Subject: Indoor quadcopter for next year's toy range

Hello,

We supply toy chains, which sell our goods under their own labels and reopen the price with us every year. They want a palm-sized, radio-controlled quadcopter with lights and guarded rotors, for children flying at home. We expect to sell 100,000 a year.

It will bump into walls, curtains and ceilings, so the rotors need guarding at the sides and from above, and must stop when something blocks them. The lights should show from every side. It should hold its height by itself, notice obstacles in four directions, and still climb and steer on a half-used battery. Flight is indoors, in dry rooms.

The gift tray gives you 175 x 175 mm and 48 mm of height. Please aim for a flying mass of 70 g, because a light toy does less harm. A charge must last 5 minutes. The leaflet will state 3.7 V and 22 W in flight.

Two things exist already and stay. The handset works at 2.4 GHz and must reach 30 m. The USB charging lead has its charger built in, serves one 3.7 V lithium cell, and ends in a two-pole BT2.0 connector.

The toy has to pass EN 71-1 and EN IEC 62115, including their rules on battery compartments. Parents should be able to change the battery, and our repair desk a propeller, with an ordinary small screwdriver.

We can pay 9 US dollars for the aircraft, without handset, lead or box, and the chains will ask for about 3 % less each year. Tooling is paid separately, but tell us where it grows. How and where you have the parts made is up to you.

Kind regards,
Purchasing, toy range

## Design

**What has to leave the ground**

I start with energy. 22 W for 5 minutes is 1.8 Wh, or 0.50 Ah at 3.7 V. A 500 mAh cell would have no reserve, so I take a 600 mAh lithium-polymer cell, 37 x 20 x 9 mm and 14 g. At 22 W the cell gives about 6 A, and more at full throttle. The BT2.0 connector carries 9 A, and 15 A for seconds, so the connector on the charging lead can also feed the aircraft. The cell is charged outside on its own plug, which saves a charging socket and a charger on board.

At 9 dollars the motors have to be simple. Brushless ones would last longer, but each needs its own speed controller. I choose coreless brushed motors, 8 mm across and 16 mm long, each switched by one transistor, with the propeller pressed straight on the 1 mm shaft. There is no gearing.

The motor makes 18,000 rpm per volt, which is 0.53 mN m per ampere. A hover takes about 1 mN m at 31,000 rpm, so about 2 A. The firmware caps each motor at 3 A, which gives 1.5 mN m after friction, at 38,000 rpm. That needs 38,000/18,000 + 3 x 0.32 = 3.07 V at the motor. The 0.08 ohm in its branch adds 0.24 V, and 12.3 A through the common 0.05 ohm adds 0.6 V. So the cap is reachable only above about 3.9 V; below that the thrust fades.

**Four holes in one disc**

The usual layout is a small body with four arms and a ring round each rotor. It is light, but lights visible from every side would need four strips, and the rings catch on curtains. I make one eight-lobed disc with four rotor openings instead. It has one continuous rim, which carries one strip of lamps and takes the bumps.

The rotors sit on the diagonals, 47 mm from the middle, with 45 mm propellers. The narrowest point of an opening is 24.5 mm from the rotor axis, which is 2 mm outside the blade tip, seen from above. The disc fits a square of 155 mm.

The tray allows 175 mm, and larger propellers are more efficient, so I try it. Scaling everything by 1.13 adds 28 % to the area of two shells that weigh about 37 g, or 10 g. Hover torque grows with weight times diameter, 1.13 x 1.13 = 1.28. Copper loss goes from 2² x 0.32 = 1.3 W to 2.1 W in the same small can. I stay at 155 mm.

The cell lies in the exact middle, in a bay that opens downward, with the flight board above it. Side by side they would make a flatter body, but the openings come within 23 mm of the middle, so there is no room for both. A cell 10 mm off centre would also shift the balance by 14/79 x 10 = 1.8 mm, and one pair of rotors would spend part of its small reserve just keeping level.

Each motor pod hangs on three struts, 120° apart. The two outer ones are blades 1.5 mm wide and 2.8 mm deep. The inner one is 3.4 mm wide, because the motor leads run in a groove along its top. If one outer strut carried a rotor's full 0.28 N alone, over the 29.4 mm from axis to wall, the bending stress would be 8.2 N mm / 1.96 mm³ = 4.2 MPa. That is nothing for ABS, so flight doesn't size the struts. Landings load them harder, but wider struts would block the air.

**Guards that come out of a plain mould**

Separate guards that clip on would make a propeller change easy, but they mean four more pieces and their assembly. I mould the guards with the upper shell: four crossed arches over each opening, about 1 mm wide and 1.4 mm deep, more than 3 mm above the blades. A column of the mould's core rises under the arches, tapering as it goes, and the funnel walls lean the other way for the upper half. No slide is needed.

That rule holds for the whole aircraft. Every moulding comes from a mould with a straight pull, and this is my main answer to the price. The shells, button and battery door are ABS, which is stiff and holds size. The light band, foot caps and propellers are PP, because they get hit or have to flex. The propellers need two moulds, one for each hand, shot in yellow for the front and white for the rear, so the pilot can see the nose.

**Light at the edge that gets hit**

The rim is the best place for light and the worst for lamps. I stick a strip of 92 lamps on the upper shell's skirt and cover it with a solid milky half-round of 2.2 mm radius. The band's lip bears on the skirt and its upper back on the deck's edge, so a side blow passes round the lamps, which sit nearly half a millimetre behind it. Eight anchors and sixteen tabs on the lip are shut in between the shells; the band needs no screws or glue.

For obstacles, an infrared emitter looks out of each of the four arms. Four receivers would be the plain solution. One is cheaper, so a clear rod hangs below the belly, and a 45° cone in its end turns echoes from all sides up to a single receiver under the board. The emitters flash in turn, which tells the directions apart.

**Shut in, and got open again**

The motors go into their sleeves from below and foot caps snap in under them. Emitters and light guide follow, then the board on four screws, then the plugs. Propellers and button go on before the upper shell, because it shuts them in. The lamp leads are 90 mm long and folded in the front arm, so the shell can stand beside the frame while they are plugged in. Ten tapping screws from below close the shells. They are the same 1.4 x 5 mm screw that holds the board.

The antenna is a 31 mm wire, a quarter wave at 2.4 GHz, laid in the rear arm away from the motor leads. The battery connector hangs on a pigtail, so the two halves are mated outside the bay and tucked in.

The battery door hooks in at the front and closes with one M2 screw in a brass insert. The toy standards want a tool to open it and a screw that can't get lost. The screw's thread is wound through a 1.65 mm hole in the door, and can't slip back out.

**What holds and what doesn't**

- Tray, 175 x 175 x 48 mm: met, 155 x 155 x 40.7 mm.
- Mass, 70 g: missed. Shells 37, motors 15, cell and door 15.5, lights 4.7, board 4, the rest 3: about 79 g. The shells must lose at least 9 g, a quarter of their weight, on top of what more arches, the bars below and deeper struts add. Their walls are already about as thin as ABS fills, so whether such light shells still fill in the mould and survive a fall has to be tested.
- Flight, 5 minutes: to be tested. At 6.2 A it uses 0.52 Ah, 86 % of the cell.
- 3.7 V: met. 22 W: missed slightly on paper, 6.2 x 3.7 = 22.9 W; measure before the leaflet is printed. The cut in mass has to cure this too: hover power grows with weight to the power 1.5, so at 70 g it would be about 22.9 x (70/79)^1.5 = 19 W, plus whatever the new arches and bars take from the airflow.
- Climb and steering on a half-used battery: to be tested. I estimate 114 g of thrust at half charge, 1.44 times the weight, with the openings as they are now. That is enough to climb, but little for flips.
- Height hold (by a barometer on the board), obstacle sensing and 30 m of radio: to be tested.
- Lights from every side: met; the 92 lamps run all round the rim, and the band stands 2.2 mm out from it, so it also shows from above and below.
- Guarding: met against walls and ceilings, which touch the rim, about 9 mm outside the blade tips, and the arches, more than 3 mm above the blades, first. Against curtains, to be tested: a fold, like a child's finger, can pass the middle opening between the arches, about 26 x 32 mm. Protection there rests on the motor cut-off at a stall, to be tested. For a finger, which also gets in from below between the struts, that isn't enough: more arches above and bars below must divide the openings until a child's finger can't reach the blades, which costs some thrust and mass.
- EN 71-1 and EN IEC 62115: open. The door is built for them, but the rotor openings and the struts must change first; then the whole toy is to be tested.
- Charging lead: met in type, one 3.7 V lithium cell on a two-pole BT2.0 plug. The lead's polarity and charging current must still be checked against this cell before release.
- Battery and propeller changes with a small screwdriver: met, but a propeller costs the repair desk ten screws.
- Dry rooms: met; nothing is sealed, so the motor sleeves can stay open for cooling.
- 100,000 a year: met in the choice of processes; moulding and blanking suit that number.
- 9 dollars, and 3 % less each year: not costed; bought parts, moulding and assembly must be priced before the moulds are ordered. Brushed direct drive, one receiver, straight-pull moulds and one size of tapping screw serve it. Tooling grows at the propellers, whose two hands need a mould each.

The weakest spot is the struts: a hard fall on one foot can break them. I kept them slim for free airflow and low mass, but a break leaves sharp ends and a loose rotor in a child's hands. The outer struts must become deeper, not wider, until they survive drop tests; that adds a little mass.

The model that follows still has the wide openings above and below the rotors, the slim struts and the heavy shells. All three hold up its release, because they are cut into the same two moulds.

design.py (build123d, millimetres) builds the pieces and their assembly, and ends with product, the parts list, where each made piece names the folder of its shop programs. Its other words: bodies: what moves as one, the first standing still; joins: how the copies of a body hold; joints: a tree, each at 0 in the pose drawn; holds_by: the pair that keeps a setting, or hand, or load; flexible: thin and springy; stops: copies that meet at the end of a range; cables: drawn only; order: each copy with the way it comes from, and how far; show: about six seconds of the product at work; in_place: wound, tied or threaded where it sits; yearly: how many are made in a year; spec: the ratings, loads, sizes and flows of such a product; drives: what moves each axis; balances: it walks, flies, swims or balances. Part 1 of 2:

FILE: design.py
"""LED toy quadcopter with guards. The arms lie along x and y, the nose is -y, the feet stand on z = 0."""
import functools
import math

from build123d import *


WALL = 0.9
DRAFT, SHUT_OFF = 1, 3.5  # degrees: on walls, and where the mould's halves shut on each other
SEAM = 26  # upper shell on lower frame
ROTOR_R = 47  # rotor axes from the middle, on the diagonals
ROTOR_ANGLES = (-45, 45, 135, 225)  # front left, rear left, rear right, front right
ROTOR_HANDS = (-1, 1, -1, 1)  # 1 turns anticlockwise, seen from above

# Rim: the centre line of the light band, eight lobes
RIM_R, RIM_WAVE_4, RIM_WAVE_8 = 73.4, -0.8, 2.7
BAND_R = 2.2
BAND_Z = SEAM + BAND_R
# The band is solid and stiff. A blow goes through its lip into the skirt and through its back into the eaves; the lamps lie sunk between the two
BAND_LIP, BAND_LEAN, EAVES = 0.7, 0.07, 29.8
SKIRT, SKIRT_T = 1, 1.3  # the wall behind the band: how far inside the rim line, and how thick
STRIP_W, STRIP_T, LED_COUNT, LED_SIDE, LED_H = 2.7, 0.2, 92, 1.1, 0.35  # 200 lamps a metre
STRIP_LEAD, STRIP_GAP = 276, 274  # where the strip's leads start and where its ends meet, degrees
STRIP_PINCH = 1.35  # two fingers of the deck grip the strip's three leads
# In each valley a T-shaped anchor on the band's lip is shut in between the shells: (from, to inside the rim line, width)
ANCHOR_ANGLE, ANCHOR_NECK, ANCHOR_HEAD, ANCHOR_PLAY = 21, (0.8, 1.9, 2.4), (1.8, 2.7, 4), 0.1
# On each lobe two tabs of the lip run under the skirt, and keep the band off the lamps when it is struck from below: (from, to inside the rim line, width)
BAND_TAB_ANGLE, BAND_TAB, BAND_TAB_PLAY = 5, (0.8, 2.7, 8), 0.2

# Deck: rings (inset from the rim line, height, rise at the rotor lobes), then (radius, height, rise)
DECK_RIM = [(0, EAVES, 0), (0.05, 31.2, 0.1), (1, 31.7, 1.5), (2.4, 31.9, 3.8), (4.5, 32.2, 3.8), (8, 32.8, 3.2), (14, 33.7, 1.5)]
DECK_MIDDLE = [(52, 34.8, 0.4), (42, 35.8, 0), (32, 36.7, -0.3), (22, 37.6, -0.5), (14, 38.2, -0.3), (7, 38.5, 0)]
GATE_LAND = 74.9  # a flat on the right-hand lobe's edge keeps the cut gate clear of the band
CEILING_TOP, CEILING_FALL = 37.45, 7  # the deck is a little thicker than the walls, and leads the melt to them
BROW_AT, BROW_R, BROW_TOP, BROW_TILT = 31.2, 17.7, 39.6, 6
VALLEY_ANGLE, VALLEY_AT, VALLEY_R = 28.5, 70, 12.5  # where opening wall and rim are one wall

# Belly: (radius, height); the rim is chamfered under the band
BELLY = [(18, 15.8), (27, 17.1), (34, 18.9), (41, 20.8), (50, 22.5), (60, 23.2)]
CHINE = [(-9.4, 14), (-0.02, SEAM - 0.7), (0, SEAM)]

# Openings: radii about the rotor axis, every 15 degrees from outward to inward
THROAT = [24.5, 25, 26.3, 27.4, 29.4, 33.3, 35.7, 33, 29, 26.7, 25.3, 24.7, 24.6]
MOUTH = [27, 27.4, 28.7, 30.2, 33, 38, 40.2, 36.7, 32.9, 31.6, 30.8, 30.9, 31.2]
OUTLET = [25.1, 25.6, 26.9, 28, 30, 33.9, 36.3, 33.6, 29.8, 27.8, 26.9, 26.7, 26.8]
FLARE = 14  # MOUTH lies so far above the seam, OUTLET so far below
FUNNEL_T = 1.1  # the leaning wall of the upper shell, measured level

# Guards: two pairs of arches on a sphere, (distance from the rotor axis, radius in plan)
ARCH_ALONG, ARCH_ACROSS = (16.6, 47), (13.3, 89)
ARCH_W, ARCH_H = 1, 1.4  # as slim as ABS fills
DOME_R, DOME_AT, HEIGHT = 103, -10.6, 40.7
GUSSET_AT = 32.6  # the greatest radius of a gusset's inner edge

# Struts: (share of the way from pod to wall, height of the top edge)
STRUT_LINE = [(-0.11, 18.6), (0.2, 18.7), (0.45, 19.8), (0.67, 22), (0.82, 24.5), (0.9, SEAM)]
STRUT_ROOT, STRUT_W, STRUT_H, STRUT_ANGLE = 6, 1.5, 2.8, 60
STRUT_BLEND = [(4.5, 1), (5.6, 0.3), (7.4, 0.02)]  # the outer struts swell into the pod: (radius, growth above and below)
TROUGH_W, GROOVE_W, GROOVE_H = 3.4, 1.5, 0.9
PINCH_AT, PINCH_GAP = (12, 18), 1.05  # the motor leads are pressed into the trough from above, between pinch ribs

# Motor 816 and its pod
MOTOR_D, MOTOR_L, SHAFT_D, SHAFT_L = 8, 16, 1, 6.5
MOTOR_TOP = SEAM - 1
MOTOR_END = MOTOR_TOP - MOTOR_L
POD_D = 10  # round the can, the thinnest wall that ABS fills
POD_WAIST, POD_EYE, POD_DISH_D, POD_DISH_DEPTH = 17.8, 2.4, 5.2, 0.2
POD_SEAT, POD_GRIP, RIB_GRIP, RIB_D, RIB_ANGLES = 22.6, 0.06, 0.2, 0.8, (60, 161, 199, 300)  # the can's seat, and crush ribs that fade out downward
VENT_W, VENT_Z, VENT_RING_D = 5.2, 22, 6.9
LOOP_R, LOOP_W, LOOP_Z, EAR_Z, NOTCH_W = 6.15, 5.2, 12.8, 20, 3
SLOT_R, SLOT_W = 5.2, 3.8
LATCH_Z = POD_WAIST + 0.25  # the hooks still snap under the longest can
CUP_D, CUP_Z, TAB_Z, TOE_D = 5.8, 4.8, 10.4, 3.2
HOOK_W, HOOK_T, HOOK_LEAN, BARB = 2.2, 0.8, 2.1, 0.35

# Propeller: stations (radius, chord, blade angle, thickness)
PROP_D, PROP_Z, HUB_D, STEM_D, HUB_LOW, HUB_TOP = 45, 30, 4, 3.2, 27, 33.7
BLADE = [(0.9, 3, 33, 1.2), (3.5, 4.2, 28, 1.1), (7, 5.8, 22, 1), (11, 7.1, 17, 0.95), (15, 7.4, 14, 0.9), (18.5, 6.7, 12, 0.9), (20.7, 5.3, 11, 0.85), (21.9, 3.6, 10, 0.8), (PROP_D / 2, 1.6, 10, 0.8)]
PROP_BORE, BORE_END, HUB_WEB = 0.95, MOTOR_TOP + SHAFT_L, 0.9  # the shaft bottoms on a web under the spinner's hole
BORE_LEAD, BORE_TIGHT = 1.04, 1.8  # only the bore's end grips, so that a hand pulls the propeller off
BLADE_EDGE, CAMBER = 0.7, 0.04  # edges as thin as PP fills
PROP_ANGLES = (2, -1, -2, 0)

# Button
BUTTON_D, BUTTON_TOP, BUTTON_PLAY = 18.3, 38.7, 0.2
COLLAR_Z, FLANGE_D, FLANGE_T, KEY_W = 36.6, 20.8, 1.2, 1.6
# It rests on the switch, BUTTON_LIFT under the collar; pressed on past the switch's longest travel, four fins land on the board's screws
BUTTON_LIFT, TRAVEL, FIN_GAP, FIN_T, FIN_R = 0.25, 0.25, 0.7, 1.1, 15
FLANGE_Z = COLLAR_Z - BUTTON_LIFT - FLANGE_T
BUMP_AT, BUMP_D, BUMP_H, SYMBOL_R, SYMBOL_W, SYMBOL_DEPTH = 6.7, 2.3, 0.45, 4.8, 0.55, 0.25

# Cell 902035, 37 long with its protection board; its bay and door
CELL_W, CELL_L, CELL_T, CELL_PLAY = 20, 37, 9, 0.5
BAY_W, BAY_L, BAY_CORNER = CELL_W + 2 * CELL_PLAY, CELL_L + 2 * CELL_PLAY, 1.8
BAY_Z = 15.2
CELL_Z = BAY_Z + 2.1
BAY_ROOF = CELL_Z + CELL_T
WELL_W, WELL_END, TONGUE_W, TONGUE_L = 8.6, 27, 6, 2
DOOR_T, DOOR_RIB_H, KEEL_W, KEEL_H, KEEL_Y = 1.1, 1.5, 6.6, 1.3, -8
DOOR_Z = BAY_Z - DOOR_T
TONGUE_Z = BAY_Z + WALL + 0.1
CELL_PAD, BARO_PAD, BARO_AT, PAD_CORNER = (14, 22, 3), (6, 6, 3), (4, 5), 1
# Captive door screw M2 x 6: its thread is wound through the door's small hole and stays behind it; it runs in a brass insert M2 x 4
DOOR_SCREW_Y, DOOR_SCREW_D, DOOR_SCREW_L, DOOR_THREAD_L, DOOR_NECK_D, DOOR_HOLE_D, DOOR_HEAD_D = 30.4, 2, 6, 2.5, 1.4, 1.65, 3.8
INSERT_D, INSERT_L, INSERT_BOSS_D = 3, 4, 5.8
INSERT_Z = DOOR_Z + DOOR_SCREW_L - DOOR_THREAD_L
SHELF_Z, SHELF_RIB_Y = INSERT_Z + INSERT_L, 38  # the mated battery plug lies in the rear arm, on the insert's boss and a rib

# Flight board and what stands on it
BOARD_Z, BOARD_T = 30.2, 0.8
BOARD_TOP = BOARD_Z + BOARD_T
BOARD_X, BOARD_Y, BOARD_TAB, BOARD_DIAGONAL, BOARD_CORNER = 22, 24.5, 5.8, 17.4, 1
PILLARS = [(x, y) for x in (-12.8, 12.8) for y in (-7, 7)]
# Rests just under the board take the push at the switch and the motor plugs, and a tug at the battery lead
ROOF_RESTS, TAB_REST_X, REST_D, REST_GAP = [(0, 0), (-4.9, 19.1), (4.9, 19.1)], 21, 1.5, 0.05
SWITCH_H, PLUNGER_H, PLUNGER_D = 1.8, 2.5, 2.2
MOTOR_SOCKET_AT, SOCKET_MOUTH_Y, BATTERY_MOUTH_Y, PIGTAIL_Y = (21.5, 2.7), BOARD_Y - 1, 32, 21.8
# (poles, pitch, width, depth, height): Molex Pico-EZmate 78171, JST SH side entry, BT2.0
MOTOR_SOCKET, STRIP_SOCKET, SENSOR_SOCKET, BATTERY_SOCKET = (2, 1.2, 4.2, 4.5, 1.5), (3, 1, 5, 4.25, 2.9), (8, 1, 10, 4.25, 2.9), (2, 2, 5.6, 8, 3.4)
SOCKET_WALL, PLUG_IN, PLUG_OUT, PLUG_GRIP, BATTERY_PLUG_OUT, ANTENNA_AT = 0.45, 3, 1.5, 0.04, 6, (-3.8, 21.3)

# Infrared sensing: an emitter looks out of each arm's lobe. A clear guide hangs below the door; its cone turns the echoes from all sides up to the receiver under the board
EMITTER_AT, EMITTER_Z = 65, 21.6
RECEIVER_X, RECEIVER_LENS_Y, RECEIVER_H = -15.5, -1, 4
GUIDE_AT, GUIDE_D, GUIDE_HEAD_D, GUIDE_Z, GUIDE_SEAT, GUIDE_PLAY = (RECEIVER_X, RECEIVER_LENS_Y), 3.4, 4.4, 10.2, 3, 0.06
# In each arm two notched ribs grip the emitter's leads under the seam: (along, across, the rib's width)
CLIPS, CLIP_W, CLIP_Z = [(48, 0, 8.2), (58, 3.8, 3.6)], 1.25, 24.3

# Tapping screws 1.4 x 5
SCREW_D, SCREW_L, HEAD_D, HEAD_H, PILOT_D, CLEAR_D, RECESS_D, BOSS_D = 1.4, 5, 2.7, 1.15, 1.1, 1.7, 3.1, 3.2
SCREW_Z = SEAM - 1
LOBE_SCREW_AT, RIDGE_SCREW_AT, SPIGOT_H = 58, 74.2, 0.8
SPIGOTS = [(-34, 0), (37, 0)]  # unequal, so that the shell fits one way only


def polar(radius, degrees):
    return radius * math.cos(math.radians(degrees)), radius * math.sin(math.radians(degrees))


def slope(degrees):
    return math.tan(math.radians(degrees))


LOBE_SCREWS = [polar(LOBE_SCREW_AT, a + 45) for a in ROTOR_ANGLES]
RIDGE_SCREWS = [polar(RIDGE_SCREW_AT, a) for a in ROTOR_ANGLES]
ROTORS = [Rot(0, 0, a) * Pos(ROTOR_R, 0, 0) for a in ROTOR_ANGLES]
ARMS = [Rot(0, 0, a + 45) for a in ROTOR_ANGLES]
RIM_STEPS = [90 + 7.5 * k for k in range(48)]
UP, FLIP = (Align.CENTER, Align.CENTER, Align.MIN), Rot(180, 0, 0)


# ---------------------------------------------------------------- outlines and bodies

def closed_spline(points, parts=1):
    """A smooth ring through the points, in so many edges."""
    ring = Edge.make_spline([Vector(p) for p in points], periodic=True, parameters=list(range(len(points) + 1)))
    ends = [0, *(ring.param_at_point(points[k * len(points) // parts]) for k in range(1, parts)), 1]
    return Wire([ring.trim(a, b) for a, b in zip(ends, ends[1:])] if parts > 1 else [ring])


def rim_place(degrees, out=0.0):
    """A place on the rim line, or `out` beyond it; its x axis is the outward normal."""
    a = math.radians(degrees)
    radius = RIM_R + RIM_WAVE_4 * math.cos(4 * a) + RIM_WAVE_8 * math.cos(8 * a)
    rate = -4 * RIM_WAVE_4 * math.sin(4 * a) - 8 * RIM_WAVE_8 * math.sin(8 * a)
    return Pos(*polar(radius, degrees)) * Rot(0, 0, degrees - math.degrees(math.atan2(rate, radius))) * Pos(out, 0, 0)


def rim_body(rings, ruled=True):
    """A solid through rings (distance beyond the rim line, height)."""
    return Solid.make_loft([closed_spline([rim_place(a, out).position + (0, 0, z) for a in RIM_STEPS]) for out, z in rings], ruled)


def opening_outline(radii, z, grow=0.0, parts=1):
    points = [Vector(*polar(r, 15 * k), z) for k, r in enumerate(radii + radii[-2:0:-1])]
    normals = [(points[(k + 1) % len(points)] - points[k - 1]).cross(Vector(0, 0, 1)).normalized() for k in range(len(points))]
    return closed_spline([p + n * grow for p, n in zip(points, normals)], parts)


def flare(far, way, grow=0.0, reach=FLARE, parts=1):
    """The air in one opening, above the seam (way 1) or below it (-1), about the rotor axis."""
    ring = lambda rise: opening_outline([t + (f - t) * rise / FLARE for t, f in zip(THROAT, far)], SEAM + way * rise, grow, parts)
    return Solid.make_loft([ring(-1), ring(reach)], True)


def deck_body():
    """All that lies under the deck, down to the eaves."""
    lobe = lambda a: ((1 - math.cos(math.radians(4 * a))) / 2) ** 3
    rings = [[rim_place(a, -inset).position + (0, 0, z + up * lobe(a)) for a in RIM_STEPS] for inset, z, up in DECK_RIM]
    rings += [[(*polar(r, a), z + up * lobe(a)) for a in RIM_STEPS] for r, z, up in DECK_MIDDLE]
    blended = [[Vector(p) * share + Vector(q) * (1 - share) for p, q in zip(a, b)] for a, b in zip(rings, rings[1:]) for share in (0.75, 0.25)]
    return Solid.make_loft([closed_spline(ring) for ring in [rings[0], *blended[1:-1], rings[-1]]])


def under_ceiling():
    """All that lies under the deck's inner face: a shallow dome that follows the lobes toward the rim."""
    def height(x, y):
        r = math.hypot(x, y)
        wave = rim_place(math.degrees(math.atan2(y, x))).position.length - RIM_R
        return CEILING_TOP - CEILING_FALL * ((r - wave * r**6 / (r**6 + 50**6)) / RIM_R) ** 1.6

    grid = range(-80, 81, 5)
    face = Face.make_surface_from_array_of_points([[(x, y, height(x, y)) for x in grid] for y in grid], tol=0.05, min_deg=3, max_deg=3)
    return Solid.extrude(face, (0, 0, -20))


def belly_body(lift=0.0):
    """All that lies over the belly."""
    line = [(r, z + lift) for r, z in BELLY]
    with BuildPart() as bowl:
        with BuildSketch(Plane.XZ):
            with BuildLine():
                Spline(line, tangents=[(1, 0), (1, 0)])
                Polyline(line[-1], (90, line[-1][1]), (90, 45), (0, 45), (0, line[0][1]), line[0])
            make_face()
        revolve(axis=Axis.Z)
    return bowl.part.rotate(Axis.Z, 45)


def post(at, d, low, high, draft=DRAFT):
    """A round post or pin, d across at its free end `high`, wider toward its root `low`."""
    root = d / 2 + abs(high - low) * slope(draft)
    return Solid.make_cone(root, d / 2, abs(high - low), Plane((*at, low), x_dir=(0.6, 0.8, 0), z_dir=(0, 0, high - low)))


def block(at, size, low, high, draft=DRAFT, corner=0.0):
    """A drafted block, `size` at its root `low`, narrower toward `high`."""
    with BuildPart() as body:
        with BuildSketch(Plane((*at, low))):
            RectangleRounded(*size, corner) if corner else Rectangle(*size)
        extrude(amount=high - low, taper=draft)
    return body.part


def segment(inner, outer, width, low, high, draft=DRAFT):
    """A drafted piece of a ring along +x, `width` wide, from x = inner out to the radius `outer`."""
    with BuildPart() as body:
        with BuildSketch(Plane.XY.offset(low)):
            with BuildLine():
                x = math.sqrt(outer**2 - width**2 / 4)
                Polyline((x, width / 2), (inner, width / 2), (inner, -width / 2), (x, -width / 2))
                ThreePointArc((x, -width / 2), (outer, 0), (x, width / 2))
            make_face()
        extrude(amount=high - low, taper=draft)
    return body.part


def pilot(at, mouth, end):
    """The cored hole for a tapping screw."""
    return post(at, PILOT_D - 0.1, mouth, end, 0.7)


def anchor_places():
    return [rim_place(90 * k + side * ANCHOR_ANGLE) for k in range(4) for side in (-1, 1)]


def anchors(low, high, play=0.0, draft=DRAFT):
    """The light band's eight anchors, or with play their pockets."""
    with BuildPart() as anchor:
        for start, end, width in (ANCHOR_NECK, ANCHOR_HEAD):
            add(block((-(start + end) / 2, 0), (end - start + 2 * play, width + 2 * play), low, high, draft))
    return [place * anchor.part for place in anchor_places()]


def band_tabs(low, high, play=0.0, draft=DRAFT):
    """The light band's sixteen tabs, or with play their notches in the skirt."""
    start, end, width = BAND_TAB
    tab = block((-(start + end) / 2, 0), (end - start + 2 * play, width + 2 * play), low, high, draft)
    return [rim_place(45 * k + side * BAND_TAB_ANGLE) * tab for k in range(8) for side in (-1, 1)]


def valleys(low, high):
    return [post(polar(VALLEY_AT, 90 * k + side * VALLEY_ANGLE), 2 * VALLEY_R, low, high) for k in range(4) for side in (-1, 1)]


# ---------------------------------------------------------------- upper shell

def guard_dome(depth=0.0):
    with BuildPart() as dome:
        with Locations(Location((DOME_AT, 0, HEIGHT - DOME_R), (90, 0, 0)) * Rot(0, 0, -90)):
            Sphere(DOME_R - depth)
    return dome.part


def guard_webs():
    """Four thin curved walls in one opening; their tops are the arches, their ends the gussets."""
    with BuildPart() as webs:
        root = ARCH_W / 2 + (HEIGHT - SEAM) * slope(0.6)
        for turn, (apex, radius) in zip((0, 90, 180, 270), (ARCH_ACROSS, ARCH_ALONG) * 2):
            centre = Vector(*polar(apex - radius, turn), 0)
            sweep_angle = 60 if radius == ARCH_ACROSS[1] else 100
            with BuildSketch(Plane(centre, x_dir=polar(1, turn - sweep_angle / 2), z_dir=polar(1, turn - sweep_angle / 2 - 90))):
                Polygon((radius - root, SEAM), (radius + root, SEAM), (radius + ARCH_W / 2, HEIGHT + 1), (radius - ARCH_W / 2, HEIGHT + 1), align=None)
            revolve(axis=Axis(centre, (0, 0, 1)), revolution_arc=sweep_angle)
        add(guard_dome(), mode=Mode.INTERSECT)
        add(flare(MOUTH, 1, WALL / 2, HEIGHT + 1 - SEAM), mode=Mode.INTERSECT)
    return webs.part


@functools.cache
def guard_room():
    """The air under the arches of one opening; it leaves a land at the foot of the funnel."""
    lean, radii = slope(SHUT_OFF), [min(r, GUSSET_AT) for r in THROAT]
    with BuildPart() as room:
        add(Solid.make_loft([opening_outline(radii, SEAM - 1, 0.2 + lean), opening_outline(radii, HEIGHT + 1, 0.2 - (HEIGHT + 1 - SEAM) * lean)], True))
        add(guard_dome(ARCH_H), mode=Mode.INTERSECT)
    return room.part


@functools.cache
def shell_body():
    """The upper shell before it is hollowed: deck, skirt, brows, funnels and guard webs."""
    with BuildPart() as body:
        add(deck_body())
        split(bisect_by=Plane.YZ.offset(-GATE_LAND))
        add(rim_body([(-SKIRT - 0.08, SEAM), (-SKIRT, EAVES)]))
        with BuildPart(mode=Mode.PRIVATE) as brow:
            with BuildSketch(Plane.XZ):
                Polygon((0, 36), (BROW_R + 1.6, 36), (BROW_R - 0.9, BROW_TOP), (0, BROW_TOP), align=None)
            revolve(axis=Axis.Z)
        with PolarLocations(BROW_AT, 4, 45), Locations(Pos(-BROW_R, 0, BROW_TOP) * Rot(0, BROW_TILT, 0) * Pos(BROW_R, 0, -BROW_TOP)):
            add(brow.part)
        with Locations(ROTORS):
            add(flare(MOUTH, 1, parts=4), mode=Mode.SUBTRACT)
            add(guard_webs())
    return body.part


@functools.cache
def shell_room():
    """The air inside the upper shell, round its funnels, valleys, ridge bosses and collar."""
    with BuildPart() as room:
        add(under_ceiling())
        add(rim_body([(-SKIRT - SKIRT_T - 0.08, SEAM - 1), (-SKIRT - SKIRT_T - 0.25, HEIGHT)]), mode=Mode.INTERSECT)
        for rotor in ROTORS:
            add(rotor * flare(MOUTH, 1, FUNNEL_T), mode=Mode.SUBTRACT)
        add(valleys(HEIGHT, SEAM - 2), mode=Mode.SUBTRACT)
        with PolarLocations(RIDGE_SCREW_AT, 4, 45):
            add(block((0, 0), (10, BOSS_D + 0.4), 35, SEAM - 2), mode=Mode.SUBTRACT)
        add(post((0, 0), FLANGE_D + 0.6, HEIGHT, COLLAR_Z), mode=Mode.SUBTRACT)
    return room.part


def shell_posts():
    """What hangs from the deck: screw bosses, two spigots, the button's key, a finger over each emitter, and one more beside the front one for the strip's leads."""
    posts = [post(at, BOSS_D, 33.6, SEAM) for at in LOBE_SCREWS]
    posts += [post(at, BOSS_D, 36, SEAM - SPIGOT_H) for at in SPIGOTS]
    posts += [arm * block((EMITTER_AT + 2.2, 0), (2, 1.6), 32.3, EMITTER_Z + 1.55, 0.6) for arm in ARMS]
    posts += [block((STRIP_PINCH + 1.5, -EMITTER_AT - 2.2), (1.5, 2), 32.3, SEAM + 1, 0.6)]
    return posts + [block((0, FLANGE_D / 2 - 0.2), (KEY_W, 1.4), CEILING_TOP, FLANGE_Z)]


def shell_holes():
    """Pilot holes, pockets for the band's anchors, and notches for its tabs and the strip's leads."""
    top = SCREW_Z + SCREW_L + 0.6
    holes = [pilot(at, SEAM - 1, top) for at in LOBE_SCREWS + RIDGE_SCREWS + SPIGOTS]
    pocket = (SEAM - 0.5, SEAM + BAND_LIP + 0.03)
    holes += anchors(*pocket, ANCHOR_PLAY) + band_tabs(*pocket, BAND_TAB_PLAY)
    return holes + [rim_place(STRIP_LEAD, -SKIRT - SKIRT_T / 2) * block((0, 0), (2.4, 2.6), SEAM - 1, BAND_Z + 1.2)]


def button_hole():
    return post((0, 0), BUTTON_D + 2 * BUTTON_PLAY, HEIGHT + 1, COLLAR_Z)


def make_upper_shell():
    with BuildPart() as shell:
        add(shell_body())
        with Locations(ROTORS):
            add(guard_room(), mode=Mode.SUBTRACT)
        add(shell_room(), mode=Mode.SUBTRACT)
        add(shell_posts())
        add(shell_holes(), mode=Mode.SUBTRACT)
        add(button_hole(), mode=Mode.SUBTRACT)
    return shell.part


# ---------------------------------------------------------------- lower frame

def strut_line(reach, depth=0.0):
    """The top edge of a strut that meets the wall at `reach`, or a line `depth` under it: (radius, height)."""
    top = [Vector(STRUT_ROOT + share * (reach - STRUT_ROOT), z) for share, z in STRUT_LINE]
    ways = [(top[min(k + 1, len(top) - 1)] - top[max(k - 1, 0)]).normalized() for k in range(len(top))]
    ways[-1] = Vector(*polar(1, 35))
    return [(p.X + depth * t.Y, p.Y - depth * t.X) for p, t in zip(top, ways)]


def strut(reach, width, blend=()):
    top, under = strut_line(reach), strut_line(reach, STRUT_H)
    if blend:
        top[:1], under[:1] = [(r, top[0][1] + more) for r, more in blend], [(r, under[0][1] - more) for r, more in blend]
    end = reach + 0.6
    with BuildPart() as bar:
        with BuildSketch(Plane.XZ):
            with BuildLine():
                Spline(top)
                Polyline(top[-1], (end, SEAM), (end, under[-1][1]), under[-1])
                Spline(under)
                Line(under[0], top[0])
            make_face()
        extrude(amount=width / 2, both=True)
    return bar.part


def trough_groove():
    """The way of the motor leads along the top of the inner strut, out through the wall under the seam."""
    floor = [(POD_D / 2 + 0.2, STRUT_LINE[0][1] - GROOVE_H), *strut_line(THROAT[-1], GROOVE_H)[1:]]
    end = THROAT[-1] + 2
    with BuildPart() as groove:
        with BuildSketch(Plane.XZ):
            with BuildLine():
                Spline(floor)
                Polyline(floor[-1], (end, floor[-1][1]), (end, SEAM + 1), (floor[0][0], SEAM + 1), floor[0])
            make_face()
        extrude(amount=GROOVE_W / 2, both=True)
        add([post((r, side * (PINCH_GAP + RIB_D) / 2), RIB_D - 0.1, LOOP_Z, SEAM + 2, 0.6) for r in PINCH_AT for side in (-1, 1)], mode=Mode.SUBTRACT)
    return groove.part.rotate(Axis.Z, 180)


def pod_body():
    """One pod with its three struts, about the rotor axis."""
    with BuildPart() as loop:
        add(segment(3, LOOP_R, LOOP_W, POD_WAIST, LOOP_Z))
        add(segment(3, LOOP_R, LOOP_W, POD_WAIST, EAR_Z))
        add(block((LOOP_R - 1, 0), (6, NOTCH_W + 0.1), EAR_Z + 1, POD_WAIST), mode=Mode.SUBTRACT)
    with BuildPart() as pod:
        with BuildSketch(Plane.XZ.rotated((0, 0, 30))):
            Polygon((0, MOTOR_END), (POD_D / 2 - 0.09, MOTOR_END), (POD_D / 2, POD_WAIST), (POD_D / 2 - 0.09, SEAM), (0, SEAM), align=None)
        revolve(axis=Axis.Z)
        with PolarLocations(0, 3):
            add(loop.part)
        with PolarLocations(0, 2, -STRUT_ANGLE, 4 * STRUT_ANGLE):
            add(strut(THROAT[STRUT_ANGLE // 15], STRUT_W, STRUT_BLEND))
        with Locations(Rot(0, 0, 180)):
            add(strut(THROAT[-1], TROUGH_W))
    return pod.part


def pod_top_cuts():
    """Three vents, the dished eye for the shaft and the trough's groove."""
    with BuildPart() as vents:
        with PolarLocations(POD_D / 2 - 0.5, 3):
            add(block((0, 0), (4, VENT_W + 0.2), SEAM + 1, VENT_Z, 1.5))
        add(post((0, 0), VENT_RING_D, VENT_Z - 1, SEAM + 2), mode=Mode.SUBTRACT)
    eye = post((0, 0), POD_EYE, SEAM + 1, MOTOR_TOP - 0.5).fuse(post((0, 0), POD_DISH_D, SEAM + 1.5, SEAM - POD_DISH_DEPTH))
    return [*vents.solids(), eye, trough_groove()]


def pod_core():
    """The motor's bore with its seat and ribs, three slots for the foot cap's hooks, and one in which the leads rise to the trough."""
    low, seat = MOTOR_END - 1, (MOTOR_D - POD_GRIP) / 2
    with BuildPart() as rib:
        with BuildSketch(Plane.XZ):
            Polygon((0, MOTOR_END + 0.3), (0.1, MOTOR_END + 0.3), (RIB_D / 2 - (SEAM - MOTOR_END - 2) * slope(0.6), MOTOR_END + 2), (RIB_D / 2, SEAM), (0, SEAM), align=None)
        revolve(axis=Axis.Z)
    with BuildPart() as core:
        with BuildSketch(Plane.XZ):
            Polygon((0, low), (MOTOR_D / 2 + 0.14, low), (MOTOR_D / 2 + 0.01, POD_SEAT - 2), (seat, POD_SEAT), (seat, MOTOR_TOP), (0, MOTOR_TOP), align=None)
        revolve(axis=Axis.Z)
        with Locations([Rot(0, 0, a) * Pos((MOTOR_D - RIB_GRIP + RIB_D) / 2, 0, 0) for a in RIB_ANGLES]):
            add(rib.part, mode=Mode.SUBTRACT)
        with PolarLocations(0, 3):
            add(segment(2, SLOT_R + 0.1, HOOK_W + 0.7, low, EAR_Z - 0.2, 0.6))
            add(segment(2, LOOP_R + 0.4, SLOT_W, low, LOOP_Z))
        with Locations(Rot(0, 0, 180)):
            add(segment(2, POD_D / 2 + 0.5, GROOVE_W + 0.1, low, STRUT_LINE[0][1] - STRUT_H - 0.2, 0.6))
    return core.part


@functools.cache
def frame_body():
    """The lower frame before it is hollowed: belly, blisters, opening walls, struts and pods."""
    with BuildPart() as body:
        add(rim_body(CHINE))
        add(belly_body(), mode=Mode.INTERSECT)
        add(block((0, 0), (BAY_W + 2.5, BAY_L + 2.5), 21, BAY_Z, corner=BAY_CORNER + 1.1))
        nose, tail = -BAY_L / 2 - TONGUE_L - 2.5, WELL_END + 1.3
        add(block((0, (nose + tail) / 2), (WELL_W + 2.4, tail - nose), 21, BAY_Z, corner=1.5))
        add(post((0, DOOR_SCREW_Y), INSERT_BOSS_D, 21, BAY_Z))
        with Locations(ARMS):
            add(block((EMITTER_AT - 0.3, 0), (9.4, 7), 24, EMITTER_Z - 2.85, 5, 1.2))
        with Locations(ROTORS):
            add(flare(OUTLET, -1), mode=Mode.SUBTRACT)
            add(pod_body())
    return body.part


@functools.cache
def frame_room():
    """The air inside the lower frame."""
    with BuildPart() as room:
        add(rim_body([(CHINE[0][0] - 1.45, CHINE[0][1]), (-0.6, SEAM + 1)]))
        add(belly_body(WALL + 0.03), mode=Mode.INTERSECT)
        for rotor in ROTORS:
            add(rotor * flare(OUTLET, -1, WALL), mode=Mode.SUBTRACT)
        add(valleys(20, SEAM + 2), mode=Mode.SUBTRACT)
        with PolarLocations(RIDGE_SCREW_AT, 4, 45):
            add(block((0, 0), (10, 24), 20, SEAM + 2), mode=Mode.SUBTRACT)
        with GridLocations(BAY_W + 1.6, BAY_L + 1.6, 2, 2):
            add(post((0, 0), 4.4, 14, SEAM - 1), mode=Mode.SUBTRACT)
    return room.part


def frame_posts():
    """What stands in the frame: battery bay, plug well and shelf, the board's pillars and rests, screw wells, wire clips and the light guide's seat."""
    root, rest = BAY_Z + 0.5, BOARD_Z - REST_GAP
    posts = [block((0, 0), (BAY_W + 2 * WALL + 0.25, BAY_L + 2 * WALL + 0.25), root, BAY_ROOF + WALL, 0.6, BAY_CORNER + WALL),
             block((0, WELL_END - 4), (WELL_W + 2 * WALL + 0.25, 8 + 2 * WALL + 0.25), root, SHELF_Z, 0.6, 1.4),
             post((0, DOOR_SCREW_Y), INSERT_BOSS_D - 0.4, root, SHELF_Z),
             block((0, SHELF_RIB_Y), (4.8, 1), 20.5, SHELF_Z),
             post(GUIDE_AT, GUIDE_D + GUIDE_PLAY + 2 * WALL, BELLY[0][1] + 0.4, BELLY[0][1] + GUIDE_SEAT)]
    posts += [post(at, BOSS_D - 0.1, 16.3, BOARD_Z, 0.6) for at in PILLARS]
    posts += [post(at, REST_D, BAY_ROOF + 0.4, rest) for at in ROOF_RESTS]
    posts += [block((side * TAB_REST_X, 0), (1.2, 3.6), 16.5, rest, 0.6) for side in (-1, 1)]
    posts += [arm * block((x, y), (1, width), floor, SEAM - 0.3) for arm in ARMS for (x, y, width), floor in zip(CLIPS, (22.7, 23.6))]
    posts += [post(at, RECESS_D + 2 * WALL, 23.6, SEAM) for at in LOBE_SCREWS]
    # The spigots' wells follow the belly's slope, and stand in its wall all round
    return posts + [(belly_body(WALL / 2) & post(at, RECESS_D + 2 * WALL + 0.2, root, SEAM)).solid() for at in SPIGOTS]


def tongue_notch():
    """The door's tongue hooks over the floor of this notch in the bay's front wall."""
    return block((0, -BAY_L / 2 - 1.2), (TONGUE_W + 2, TONGUE_L + 3.1), BAY_ROOF + 2, BAY_Z + WALL, SHUT_OFF)


def frame_top_cuts():
    """What opens upward: vents, grooves, the clips' notches, the emitters' cradles, seats for spigots and insert, pilot holes, the notch for the door's tongue."""
    cuts = [rotor * cut for cut in pod_top_cuts() for rotor in ROTORS]
    cuts += [arm * block((x, y), (2, CLIP_W), SEAM + 0.2, CLIP_Z, 5) for arm in ARMS for x, y, _ in CLIPS]
    cuts += [post((0, DOOR_SCREW_Y), INSERT_D - 0.04, SHELF_Z + 0.5, INSERT_Z, 0.5)]
    with BuildPart() as cradle:
        add(block((EMITTER_AT + 1.25, 0), (10.4, 3.7), SEAM + 0.5, EMITTER_Z - 1.55, 3))
        add(block((EMITTER_AT + 0.5, 0), (1.35, 4.3), SEAM + 0.5, EMITTER_Z - 1.95, 0.6))
    cuts += [arm * cradle.part for arm in ARMS]
    cuts += [post(at, BOSS_D + 0.25, SEAM + 1, SEAM - SPIGOT_H, 5) for at in SPIGOTS]
    cuts += [pilot(at, BOARD_TOP, BOARD_TOP - SCREW_L - 0.6) for at in PILLARS]
    return cuts + [tongue_notch()]


def frame_bottom_cuts():
    """What opens downward: motor bores, the bay with its plug well, holes for the door's screw and the light guide, screw recesses."""
    cuts = [rotor * pod_core() for rotor in ROTORS]
    with BuildPart() as bay:
        add(block((0, 0), (BAY_W + 0.25, BAY_L + 0.25), BAY_Z - 1, BAY_ROOF, 0.6, BAY_CORNER))
        add(block((0, WELL_END - 5), (WELL_W + 0.25, 10.25), BAY_Z - 1, SHELF_Z, 0.6, 0.5))
        add(block((0, BAY_L / 2), (WELL_W - 1.2, 4), SHELF_Z - 1, BAY_ROOF - 1, SHUT_OFF))
    seat = Solid.make_cylinder((GUIDE_D + GUIDE_PLAY) / 2, GUIDE_SEAT + 1, Plane((*GUIDE_AT, BELLY[0][1] - 1)))
    cuts += [bay.part, seat, post((0, DOOR_SCREW_Y), DOOR_SCREW_D + 0.2, DOOR_Z, INSERT_Z)]
    for at in LOBE_SCREWS + RIDGE_SCREWS + SPIGOTS:
        sunk = SPIGOT_H * (at in SPIGOTS)
        cuts += [post(at, RECESS_D, 17, SCREW_Z - sunk).fuse(post(at, CLEAR_D, 18, SEAM - sunk))]
    return cuts


def make_lower_frame():
    with BuildPart() as frame:
        add(frame_body())
        add(frame_room(), mode=Mode.SUBTRACT)
        add(frame_posts())
        add(frame_top_cuts(), mode=Mode.SUBTRACT)
        add(frame_bottom_cuts(), mode=Mode.SUBTRACT)
    return frame.part


# ---------------------------------------------------------------- small mouldings

def hook_face(z):
    """Radius of the hooks' outer face: they lean outward."""
    return SLOT_R - 0.1 - (POD_WAIST - z) * slope(HOOK_LEAN)


def cap_notches():
    """One between each two hooks, so that the motor leads find their way out however the cap is turned."""
    return [Rot(0, 0, turn) * block((-MOTOR_D / 2, 0), (3.8, GROOVE_W + 0.4), MOTOR_END + 1, MOTOR_END - 1.8, 3) for turn in (0, 120, 240)]


def make_foot_cap():
    """About the rotor axis. Its rim carries the motor, three hooks snap over the pod's loops."""
    rim, latch = MOTOR_D / 2 + 0.05, LATCH_Z
    with BuildPart() as cap:
        with BuildSketch(Plane.XZ):
            with BuildLine():
                RadiusArc((0, 0), (TOE_D / 2 - 0.1, 1.2), -1.55)
                Polyline((TOE_D / 2 - 0.1, 1.2), (TOE_D / 2, 2.5), (2.1, 2.9))
                RadiusArc((2.1, 2.9), (CUP_D / 2, CUP_Z), -3)
                Polyline((CUP_D / 2, CUP_Z), (CUP_D / 2 + 0.1, 6.2), (rim - 0.03, MOTOR_END - 1), (rim, MOTOR_END), (rim - WALL, MOTOR_END), (rim - WALL - 0.03, MOTOR_END - 0.7),
                         (CUP_D / 2 - 0.75, 6.5), (CUP_D / 2 - 0.85, CUP_Z + 0.1), (1.5, 3.6), (0.75, 3.1), (0.6, 1.1), (0, 1.1), (0, 0))
            make_face()
        revolve(axis=Axis.Z)
        for turn in (0, 120, 240):
            tab, hook = 2 * 19, math.degrees(HOOK_W / SLOT_R)
            with BuildSketch(Plane.XZ.rotated((0, 0, turn - tab / 2))):
                Polygon((rim - 0.8, MOTOR_END - 2.1), (hook_face(MOTOR_END - 0.5), MOTOR_END - 0.5), (hook_face(TAB_Z), TAB_Z), (rim + 0.06, TAB_Z), (rim, MOTOR_END), (rim - 0.4, MOTOR_END), align=None)
            revolve(axis=Axis.Z, revolution_arc=tab)
            with BuildSketch(Plane.XZ.rotated((0, 0, turn - hook / 2))):
                Polygon((hook_face(TAB_Z), TAB_Z), (hook_face(latch), latch), (SLOT_R + BARB, latch), (SLOT_R + BARB, latch + 0.4), (hook_face(latch) - 0.1, latch + 1.45),
                        (hook_face(latch) - HOOK_T + 0.15, latch + 1.45), (rim + 0.06, TAB_Z), align=None)
            revolve(axis=Axis.Z, revolution_arc=hook)
        add(cap_notches(), mode=Mode.SUBTRACT)
    return cap.part


def blade_line(radius, chord, angle, hand):
    """Trailing edge, middle and leading edge of the blade's camber line; hand 1 turns anticlockwise."""
    across, up = polar(chord / 2, angle)
    return Vector(radius, -hand * across, PROP_Z - up), Vector(radius, 0, PROP_Z + CAMBER * chord), Vector(radius, hand * across, PROP_Z + up)


def propeller(hand):
    sections = []
    for radius, chord, angle, thick in BLADE:
        tail, middle, nose = blade_line(radius, chord, angle, hand)
        edge, half = Vector(0, 0, BLADE_EDGE / 2), Vector(0, 0, thick / 2)
        sections.append(Wire([Edge.make_spline([tail + edge, middle + half, nose + edge], parameters=[0, 1, 2]), Edge.make_line(nose + edge, nose - edge),
                              Edge.make_spline([nose - edge, middle - half, tail - edge], parameters=[0, 1, 2]), Edge.make_line(tail - edge, tail + edge)]))
    with BuildPart() as prop:
        with BuildSketch(Plane.YZ):
            with BuildLine():
                Polyline((0, HUB_LOW), (STEM_D / 2, HUB_LOW), (STEM_D / 2 + 0.05, PROP_Z - 1.9), (HUB_D / 2, PROP_Z - 1.3), (HUB_D / 2, PROP_Z + 1.5))
                TangentArc((HUB_D / 2, PROP_Z + 1.5), (0.7, HUB_TOP), tangent=(0, 1))
                Polyline((0.7, HUB_TOP), (0, HUB_TOP), (0, HUB_LOW))
            make_face()
        revolve(axis=Axis.Z)
        with PolarLocations(0, 2):
            add(Solid.make_loft(sections))
        with Locations((0, 0, HUB_LOW)):
            Cylinder(PROP_BORE / 2, BORE_END - HUB_LOW, align=UP, mode=Mode.SUBTRACT)
            Cylinder(BORE_LEAD / 2, BORE_END - BORE_TIGHT - HUB_LOW, align=UP, mode=Mode.SUBTRACT)
            Cone(PROP_BORE / 2 + 0.2, PROP_BORE / 2, 0.4, align=UP, mode=Mode.SUBTRACT)
        with Locations((0, 0, BORE_END + HUB_WEB)):
            Cylinder(PROP_BORE / 2, HUB_TOP - BORE_END, align=UP, mode=Mode.SUBTRACT)
    return prop.part


def make_propeller_cw():
    return propeller(-1)


def make_propeller_ccw():
    return propeller(1)


def make_light_band():
    """A milky half-round with a lip at its foot, swept round the rim one lobe at a time."""
    lip = BAND_LIP - BAND_R
    line = closed_spline([rim_place(a).position + (0, 0, BAND_Z) for a in RIM_STEPS]).edge()
    with BuildPart() as band:
        with BuildSketch(Plane((0, line.start_point().Y, BAND_Z), x_dir=(0, 1, 0), z_dir=(1, 0, 0))):
            with BuildLine():
                ThreePointArc((0, -BAND_R), (BAND_R, 0), (BAND_LEAN, BAND_R))
                Polyline((BAND_LEAN, BAND_R), (0, lip), (-SKIRT, lip), (-SKIRT, -BAND_R), (0, -BAND_R))
            make_face()
        sweep(path=Wire([line.trim(k / 8, (k + 1) / 8) for k in range(8)]), clean=False)
        add(anchors(SEAM, SEAM + BAND_LIP, draft=0), clean=False)
        add(band_tabs(SEAM, SEAM + BAND_LIP, draft=0), clean=False)
    return band.part


def make_light_guide():
    """A clear rod with a 45 degree pit in its lower end; it is cemented into the belly up to its shoulder."""
    r, shoulder, top = GUIDE_D / 2, BELLY[0][1], BOARD_Z - RECEIVER_H - 0.4
    with BuildPart() as guide:
        with BuildSketch(Plane.XZ):
            Polygon((0, GUIDE_Z + r), (r, GUIDE_Z), (GUIDE_HEAD_D / 2 - 0.1, GUIDE_Z), (GUIDE_HEAD_D / 2, shoulder), (r, shoulder), (r, shoulder + GUIDE_SEAT),
                    (r - 0.12, top - 0.3), (r - 0.3, top), (0, top), align=None)
        revolve(axis=Axis.Z)
    return guide.part


def make_button():
    low, high, stem = FLANGE_Z, FLANGE_Z + FLANGE_T, BOARD_TOP + PLUNGER_H
    with BuildPart() as button:
        with BuildSketch(Plane.XZ) as section:
            Polygon((0, stem), (1, stem), (1.1, BUTTON_TOP - 1.3), (BUTTON_D / 2 - 1.3, BUTTON_TOP - 1.3), (BUTTON_D / 2 - 1.2, low), (FLANGE_D / 2, low), (FLANGE_D / 2 - 0.03, high),
                    (BUTTON_D / 2, high), (BUTTON_D / 2 - 0.04, BUTTON_TOP), (0, BUTTON_TOP), align=None)
            fillet(section.vertices().group_by(Axis.Y)[-1].sort_by(Axis.X)[-1], 0.4)
        revolve(axis=Axis.Z)
        skirt = BUTTON_D / 2 - 0.7
        with Locations([Rot(0, 0, math.degrees(math.atan2(y, x))) for x, y in PILLARS]):
            for inner, outer, root, end in ((0.6, skirt, BUTTON_TOP - 1.2, low), (skirt, FIN_R, low, high), (3.5, FIN_R, low, BOARD_TOP + HEAD_H + FIN_GAP)):
                add(block(((inner + outer) / 2, 0), (outer - inner, FIN_T + 2 * (root - low) * slope(DRAFT)), root, end))
        ball = (BUMP_D**2 / 4 + BUMP_H**2) / (2 * BUMP_H)
        with Locations((0, 0, BUTTON_TOP + BUMP_H - ball)), PolarLocations(BUMP_AT, 8, 22.5):
            Sphere(ball, math.degrees(math.asin(1 - (BUMP_H + 0.2) / ball)), 90, align=(Align.CENTER, Align.CENTER, Align.NONE))
        with BuildSketch(Plane.XY.offset(BUTTON_TOP)):
            SlotArc(Edge.make_circle(SYMBOL_R, start_angle=118, end_angle=422), SYMBOL_W)
            with Locations((0, SYMBOL_R)):
                SlotOverall(3.2, SYMBOL_W, rotation=90)
        extrude(amount=-SYMBOL_DEPTH, mode=Mode.SUBTRACT)
        with Locations((0, BUTTON_D / 2 + 1.2, low)):
            Box(KEY_W + 0.4, 2, FLANGE_T, align=UP, mode=Mode.SUBTRACT)
    return button.part


def make_battery_door():
    nose, lip = -BAY_L / 2, TONGUE_Z
    with BuildPart() as door:
        with BuildSketch(Plane.XY.offset(BAY_Z)) as plan:
            with Locations((0, 0.55)):
                RectangleRounded(BAY_W + 1.8, BAY_L + 0.9, 2.6)
            with Locations((0, WELL_END - 5)):
                RectangleRounded(WELL_W + 1.8, 12, 1.4)
            with Locations((0, DOOR_SCREW_Y - 2)):
                SlotCenterToCenter(4, KEEL_W + 0.4, rotation=90)
        extrude(amount=-DOOR_T, taper=3)
        with BuildSketch(Plane.YZ):
            Polygon((nose + 0.1, BAY_Z), (nose + 1.6, BAY_Z), (nose + 0.7, lip + DOOR_T), (nose - TONGUE_L + 0.4, lip + DOOR_T), (nose - TONGUE_L, lip + 0.8), (nose - TONGUE_L, lip + 0.3),
                    (nose - TONGUE_L + 0.5, lip), (nose + 0.05, lip), align=None)
        extrude(amount=TONGUE_W / 2, both=True)
        with GridLocations(BAY_W - DOOR_T - 0.1, 0, 2, 1):
            add(block((0, -1), (DOOR_T, 30), BAY_Z, BAY_Z + DOOR_RIB_H))
        with BuildSketch(Plane.XY.offset(DOOR_Z)):  # a keel stiffens the door and runs round the screw's head
            with Locations((0, (DOOR_SCREW_Y + KEEL_Y) / 2)):
                SlotCenterToCenter(DOOR_SCREW_Y - KEEL_Y, KEEL_W, rotation=90)
                SlotCenterToCenter(DOOR_SCREW_Y - KEEL_Y, KEEL_W - 2 * DOOR_T, rotation=90, mode=Mode.SUBTRACT)
        extrude(amount=-KEEL_H)
        with Locations((0, DOOR_SCREW_Y, BAY_Z)):
            Hole(DOOR_HOLE_D / 2)
    return door.part


def foam_pad(size):
    with BuildPart() as pad:
        with BuildSketch():
            RectangleRounded(size[0], size[1], PAD_CORNER)
        extrude(amount=size[2])
    return pad.part


def make_cell_pad():
    return foam_pad(CELL_PAD)


def make_barometer_pad():
    return foam_pad(BARO_PAD)


def board_outline():
    """Corners of the board: a tab into each arm, the diagonals cut back from the openings."""
    knee = BOARD_DIAGONAL * math.sqrt(2) - BOARD_TAB
    quarter = [(BOARD_X, BOARD_TAB), (knee, BOARD_TAB), (BOARD_TAB, knee), (BOARD_TAB, BOARD_Y)]
    half = quarter + [(-x, y) for x, y in reversed(quarter)]
    return half + [(-x, -y) for x, y in half]


def make_flight_board():
    with BuildPart() as board:
        with BuildSketch() as plan:
            Polygon(*board_outline(), align=None)
            fillet(plan.vertices(), BOARD_CORNER)
            with Locations(PILLARS):
                Circle(CLEAR_D / 2, mode=Mode.SUBTRACT)
        extrude(amount=BOARD_T)
    return board.part


# ---------------------------------------------------------------- bought parts

def make_motor_can():
    """Coreless motor 816, front face on z = 0: can, bushes, fixed magnet and brush cap."""
    r, bush = MOTOR_D / 2, SHAFT_D / 2 + 0.02
    with BuildPart() as can:
        with BuildSketch(Plane.XZ):
            Polygon((bush, 0), (r - 0.3, 0), (r, -0.3), (r, -MOTOR_L), (0, -MOTOR_L), (0, -14.9), (bush, -14.9), (bush, -13.7), (r - 0.3, -13.7),
                    (r - 0.3, -1), (2.9, -1), (2.9, -12.1), (bush, -12.1), align=None)
        revolve(axis=Axis.Z)
    return can.part

def make_motor_rotor():
    """Its shaft, with the commutator disc and the cup winding."""
    r = SHAFT_D / 2
    with BuildPart() as rotor:
        with BuildSketch(Plane.XZ):
            Polygon((0, SHAFT_L), (r - 0.15, SHAFT_L), (r, SHAFT_L - 0.3), (r, -12.2), (3.05, -12.2), (3.05, -1.6), (3.55, -1.6), (3.55, -13.6), (r, -13.6), (r, -14.8), (0, -14.8), align=None)
        revolve(axis=Axis.Z)
    return rotor.part


def make_cell():
    with BuildPart() as cell:
        Box(CELL_W, CELL_L, CELL_T, align=UP)
        fillet(cell.edges(), 0.8)
    return cell.part


def make_led_strip():
    """As it lies on the skirt, open where its leads start."""
    back = lambda z, more=0: (-SKIRT - 0.08 * (EAVES - z) / (EAVES - SEAM) + 0.01 + more, z)
    low, high = BAND_Z - STRIP_W / 2, BAND_Z + STRIP_W / 2
    with BuildPart() as strip:
        add(rim_body([back(low, STRIP_T), back(high, STRIP_T)]))
        middle = back(BAND_Z)[0] + (STRIP_T + LED_H + 0.1) / 2
        with Locations([Pos(0, 0, BAND_Z) * rim_place(STRIP_GAP + 360 * (k + 0.5) / LED_COUNT, middle) for k in range(LED_COUNT)]):
            Box(STRIP_T + LED_H - 0.1, LED_SIDE, LED_SIDE)
        add(rim_body([back(SEAM), back(EAVES)]), mode=Mode.SUBTRACT)
        with Locations(Pos(0, 0, BAND_Z) * rim_place(STRIP_GAP)):
            Box(4, 1.6, 4, mode=Mode.SUBTRACT)
    return strip.part


def make_emitter():
    """3 mm infrared LED with cropped leads, flange on z = 0."""
    with BuildPart() as led:
        Cylinder(1.9, 1, align=UP)
        Cylinder(1.5, 5.2, align=UP)
        fillet(led.edges().sort_by(Axis.Z)[-1], 1.45)
        with GridLocations(0, 2.4, 1, 2):
            Box(0.5, 0.5, 1.2, align=(Align.CENTER, Align.CENTER, Align.MAX))
    return led.part


def make_receiver():
    """Infrared receiver IRM-H638T, hanging from z = 0, its lens toward -z."""
    with BuildPart() as module:
        with Locations((0, RECEIVER_LENS_Y, -RECEIVER_H)):
            Cylinder(1.5, 2, align=UP)
        fillet(module.edges().sort_by(Axis.Z)[0], 1.4)
        Box(4, 5, 2.4, align=(Align.CENTER, Align.CENTER, Align.MAX))
    return module.part


def make_switch_body():
    with BuildPart() as body:
        Box(4.2, 3.2, SWITCH_H, align=UP)
        with Locations((0, 0, SWITCH_H - 0.6 - TRAVEL)):
            Cylinder(PLUNGER_D / 2 + 0.03, 2, align=UP, mode=Mode.SUBTRACT)
    return body.part


def make_switch_plunger():
    with BuildPart() as plunger:
        with Locations((0, 0, SWITCH_H - 0.6)):
            Cylinder(PLUNGER_D / 2, PLUNGER_H - SWITCH_H + 0.6, align=UP)
    return plunger.part


def plug_section(width, height):
    """A plug's outline; one corner is cut, as its key."""
    w, h = width / 2 - SOCKET_WALL, height - SOCKET_WALL
    return [(-w, SOCKET_WALL), (w, SOCKET_WALL), (w, h - 0.6), (w - 0.6, h), (-w, h)]


def make_socket(poles, pitch, width, depth, height):
    # The catalogue's envelope without pins and latch ribs, its mouth at x = 0 toward +x, lying on z = 0
    with BuildPart() as socket:
        Box(depth, width, height, align=(Align.MAX, Align.CENTER, Align.MIN))
        with BuildSketch(Plane.YZ):
            Polygon(*plug_section(width, height), align=None)
        extrude(amount=-PLUG_IN, mode=Mode.SUBTRACT)
    return socket.part


def make_plug(poles, pitch, width, depth, height, out=PLUG_OUT):
    with BuildPart() as plug:
        with BuildSketch(Plane.YZ.offset(out)):
            Polygon(*plug_section(width + PLUG_GRIP, height), align=None)
        extrude(amount=-PLUG_IN - out)
    return plug.part


def motor_plug_outline(grip=0.0):
    """The motor plug seen from above; one corner is cut, as its key."""
    wall = SOCKET_WALL - grip / 2
    w, back = MOTOR_SOCKET[2] / 2 - wall, wall - MOTOR_SOCKET[3]
    return [(-wall, -w), (-wall, w), (back + 0.6, w), (back, w - 0.6), (back, -w)]


def make_motor_socket():
    # The catalogue's envelope without contacts and latch ribs: open on top, the leads leave through a notch at x = 0 toward +x
    width, depth, height = MOTOR_SOCKET[2:]
    with BuildPart() as socket:
        Box(depth, width, height, align=(Align.MAX, Align.CENTER, Align.MIN))
        with BuildSketch(Plane.XY.offset(0.3)):
            Polygon(*motor_plug_outline(), align=None)
        extrude(amount=height, mode=Mode.SUBTRACT)
        with Locations((0, 0, height / 2 - 0.3)):
            Box(2, MOTOR_SOCKET[1] + 0.6, height, align=UP, mode=Mode.SUBTRACT)
    return socket.part


def make_motor_plug():
    with BuildPart() as plug:
        with BuildSketch(Plane.XY.offset(0.3)):
            Polygon(*motor_plug_outline(PLUG_GRIP), align=None)
        extrude(amount=MOTOR_SOCKET[4] - 0.25)
    return plug.part


def make_insert():
    with BuildPart() as insert:
        Cylinder(INSERT_D / 2, INSERT_L, align=(Align.CENTER, Align.CENTER, Align.MAX))
        Hole(DOOR_SCREW_D / 2)
    return insert.part


def make_door_screw():
    """Pan head, a thin neck, and thread only at the tip."""
    r, neck, thread = DOOR_SCREW_D / 2, DOOR_NECK_D / 2, DOOR_THREAD_L - DOOR_SCREW_L
    with BuildPart() as screw:
        with BuildSketch(Plane.XZ):
            Polygon((0, -DOOR_SCREW_L), (r - 0.25, -DOOR_SCREW_L), (r, 0.25 - DOOR_SCREW_L), (r, thread), (neck, thread), (neck, 0), (DOOR_HEAD_D / 2, 0), (DOOR_HEAD_D / 2, 0.7),
                    (1.3, KEEL_H), (0, KEEL_H), align=None)
        revolve(axis=Axis.Z)
        with BuildSketch(Plane.XY.offset(KEEL_H)):
            Rectangle(2, 0.45)
            Rectangle(0.45, 2)
        extrude(amount=-0.8, mode=Mode.SUBTRACT)
    return screw.part


def make_screw():
    with BuildPart() as screw:
        with BuildSketch(Plane.XZ):
            Polygon((0, -SCREW_L), (0.15, -SCREW_L), (SCREW_D / 2, 1.1 - SCREW_L), (SCREW_D / 2, 0), (HEAD_D / 2, 0), (HEAD_D / 2, 0.7), (0.95, HEAD_H), (0, HEAD_H), align=None)
        revolve(axis=Axis.Z)
        with BuildSketch(Plane.XY.offset(HEAD_H)):
            Rectangle(1.5, 0.35)
            Rectangle(0.35, 1.5)
        extrude(amount=-0.6, mode=Mode.SUBTRACT)
    return screw.part


# ---------------------------------------------------------------- places

MOTOR_SOCKETS = [Pos(sx * MOTOR_SOCKET_AT[0], sy * MOTOR_SOCKET_AT[1], BOARD_TOP) * Rot(0, 0, 90 - 90 * sx) for sx, sy in ((1, -1), (1, 1), (-1, 1), (-1, -1))]
STRIP_SOCKET_AT = Pos(0, -SOCKET_MOUTH_Y, BOARD_TOP) * Rot(0, 0, -90)
SENSOR_SOCKET_AT = Pos(0, -SOCKET_MOUTH_Y, BOARD_Z) * Rot(0, 0, -90) * FLIP
BATTERY_SOCKET_AT = Pos(0, BATTERY_MOUTH_Y, SHELF_Z) * Rot(0, 0, -90)
EMITTERS = [arm * Pos(EMITTER_AT, 0, EMITTER_Z) * Rot(0, 90, 0) for arm in ARMS]
PROPS = [rotor * Rot(0, 0, a) for rotor, a in zip(ROTORS, PROP_ANGLES)]


# ---------------------------------------------------------------- wiring

def at(place, *point):
    return (place * Pos(*point)).position


def pole(place, socket, k, out=PLUG_OUT):
    """Where the wire of pole k (from 0) leaves its plug, and a point straight out from there."""
    y = (k - (socket[0] - 1) / 2) * socket[1]
    return [at(place, out + more, y, socket[4] / 2) for more in (0, 0.6)]


def wire(d, colour, points):
    points = [Vector(p) for p in points]
    ways = [(b - a).normalized() for a, b in zip(points, points[1:])]
    ways = [ways[0], *((a + b).normalized() for a, b in zip(ways, ways[1:])), ways[-1]]
    return {"d": d, "finish": f"{colour} rubber", "through": [["frame", [round(v, 2) for v in p], [round(v, 3) for v in w]] for p, w in zip(points, ways)]}


def motor_leads():
    """From the motor's end cap up the pod's slot, half round the trough's root, along its groove into the body, and to the plug.

    Pole 1 of every socket is plus. White on plus turns a motor clockwise; an anticlockwise motor's pair is crossed before the plug, light grey on plus.
    """
    leads = []
    for rotor, socket, hand in zip(ROTORS, MOTOR_SOCKETS, ROTOR_HANDS):
        sx, sy = (math.copysign(1, v) for v in (rotor.position.X, rotor.position.Y))
        for number, colour in enumerate(("white", "light grey")):
            e = 0.3 * (2 * number - 1) * sx * sy
            rising = [(0.8, MOTOR_END), (1.4, MOTOR_END - 1), (2.9, MOTOR_END - 1.45), (4.2, MOTOR_END - 0.6), (4.5, 10.2), (4.5, 13)]
            turn = [(5.2, 0.3, 14.3), (6.2, 2, 15.1), (6.8, 2.4, 17.2), (7.4, 1.7, 19.1), (8.7, 0.4, 19.2)]
            trough = [(10.4, 18.45), (12, 18.6), *strut_line(THROAT[-1], GROOVE_H - 0.35)[2:], (25.4, SEAM - 0.4)]
            inside = [(14.8 + e, 13.4, 25.5), (17.6 + e, 9.9, 25.4), (22, 6.3 + e, 26.6), (26.2, 3.4 + e, 27.8)]
            inside += [(28.2 + 1.5 * e, 2.7, 29.8) if hand > 0 else (28.2, 2.7 + e, 29.8), (26.2, 2.7 - hand * e, 31.75)]
            contact = 1 - number if hand > 0 else number
            leads.append(wire(0.6, colour, [*(at(rotor, -r, -sx * sy * e, z) for r, z in rising), *(at(rotor, -r, -sx * sy * (v + e), z) for r, v, z in turn),
                                            *(at(rotor, -r, -sx * sy * e, z) for r, z in trough), *((sx * x, sy * y, z) for x, y, z in inside), *pole(socket, MOTOR_SOCKET, contact, -SOCKET_WALL)[::-1]]))
    return leads
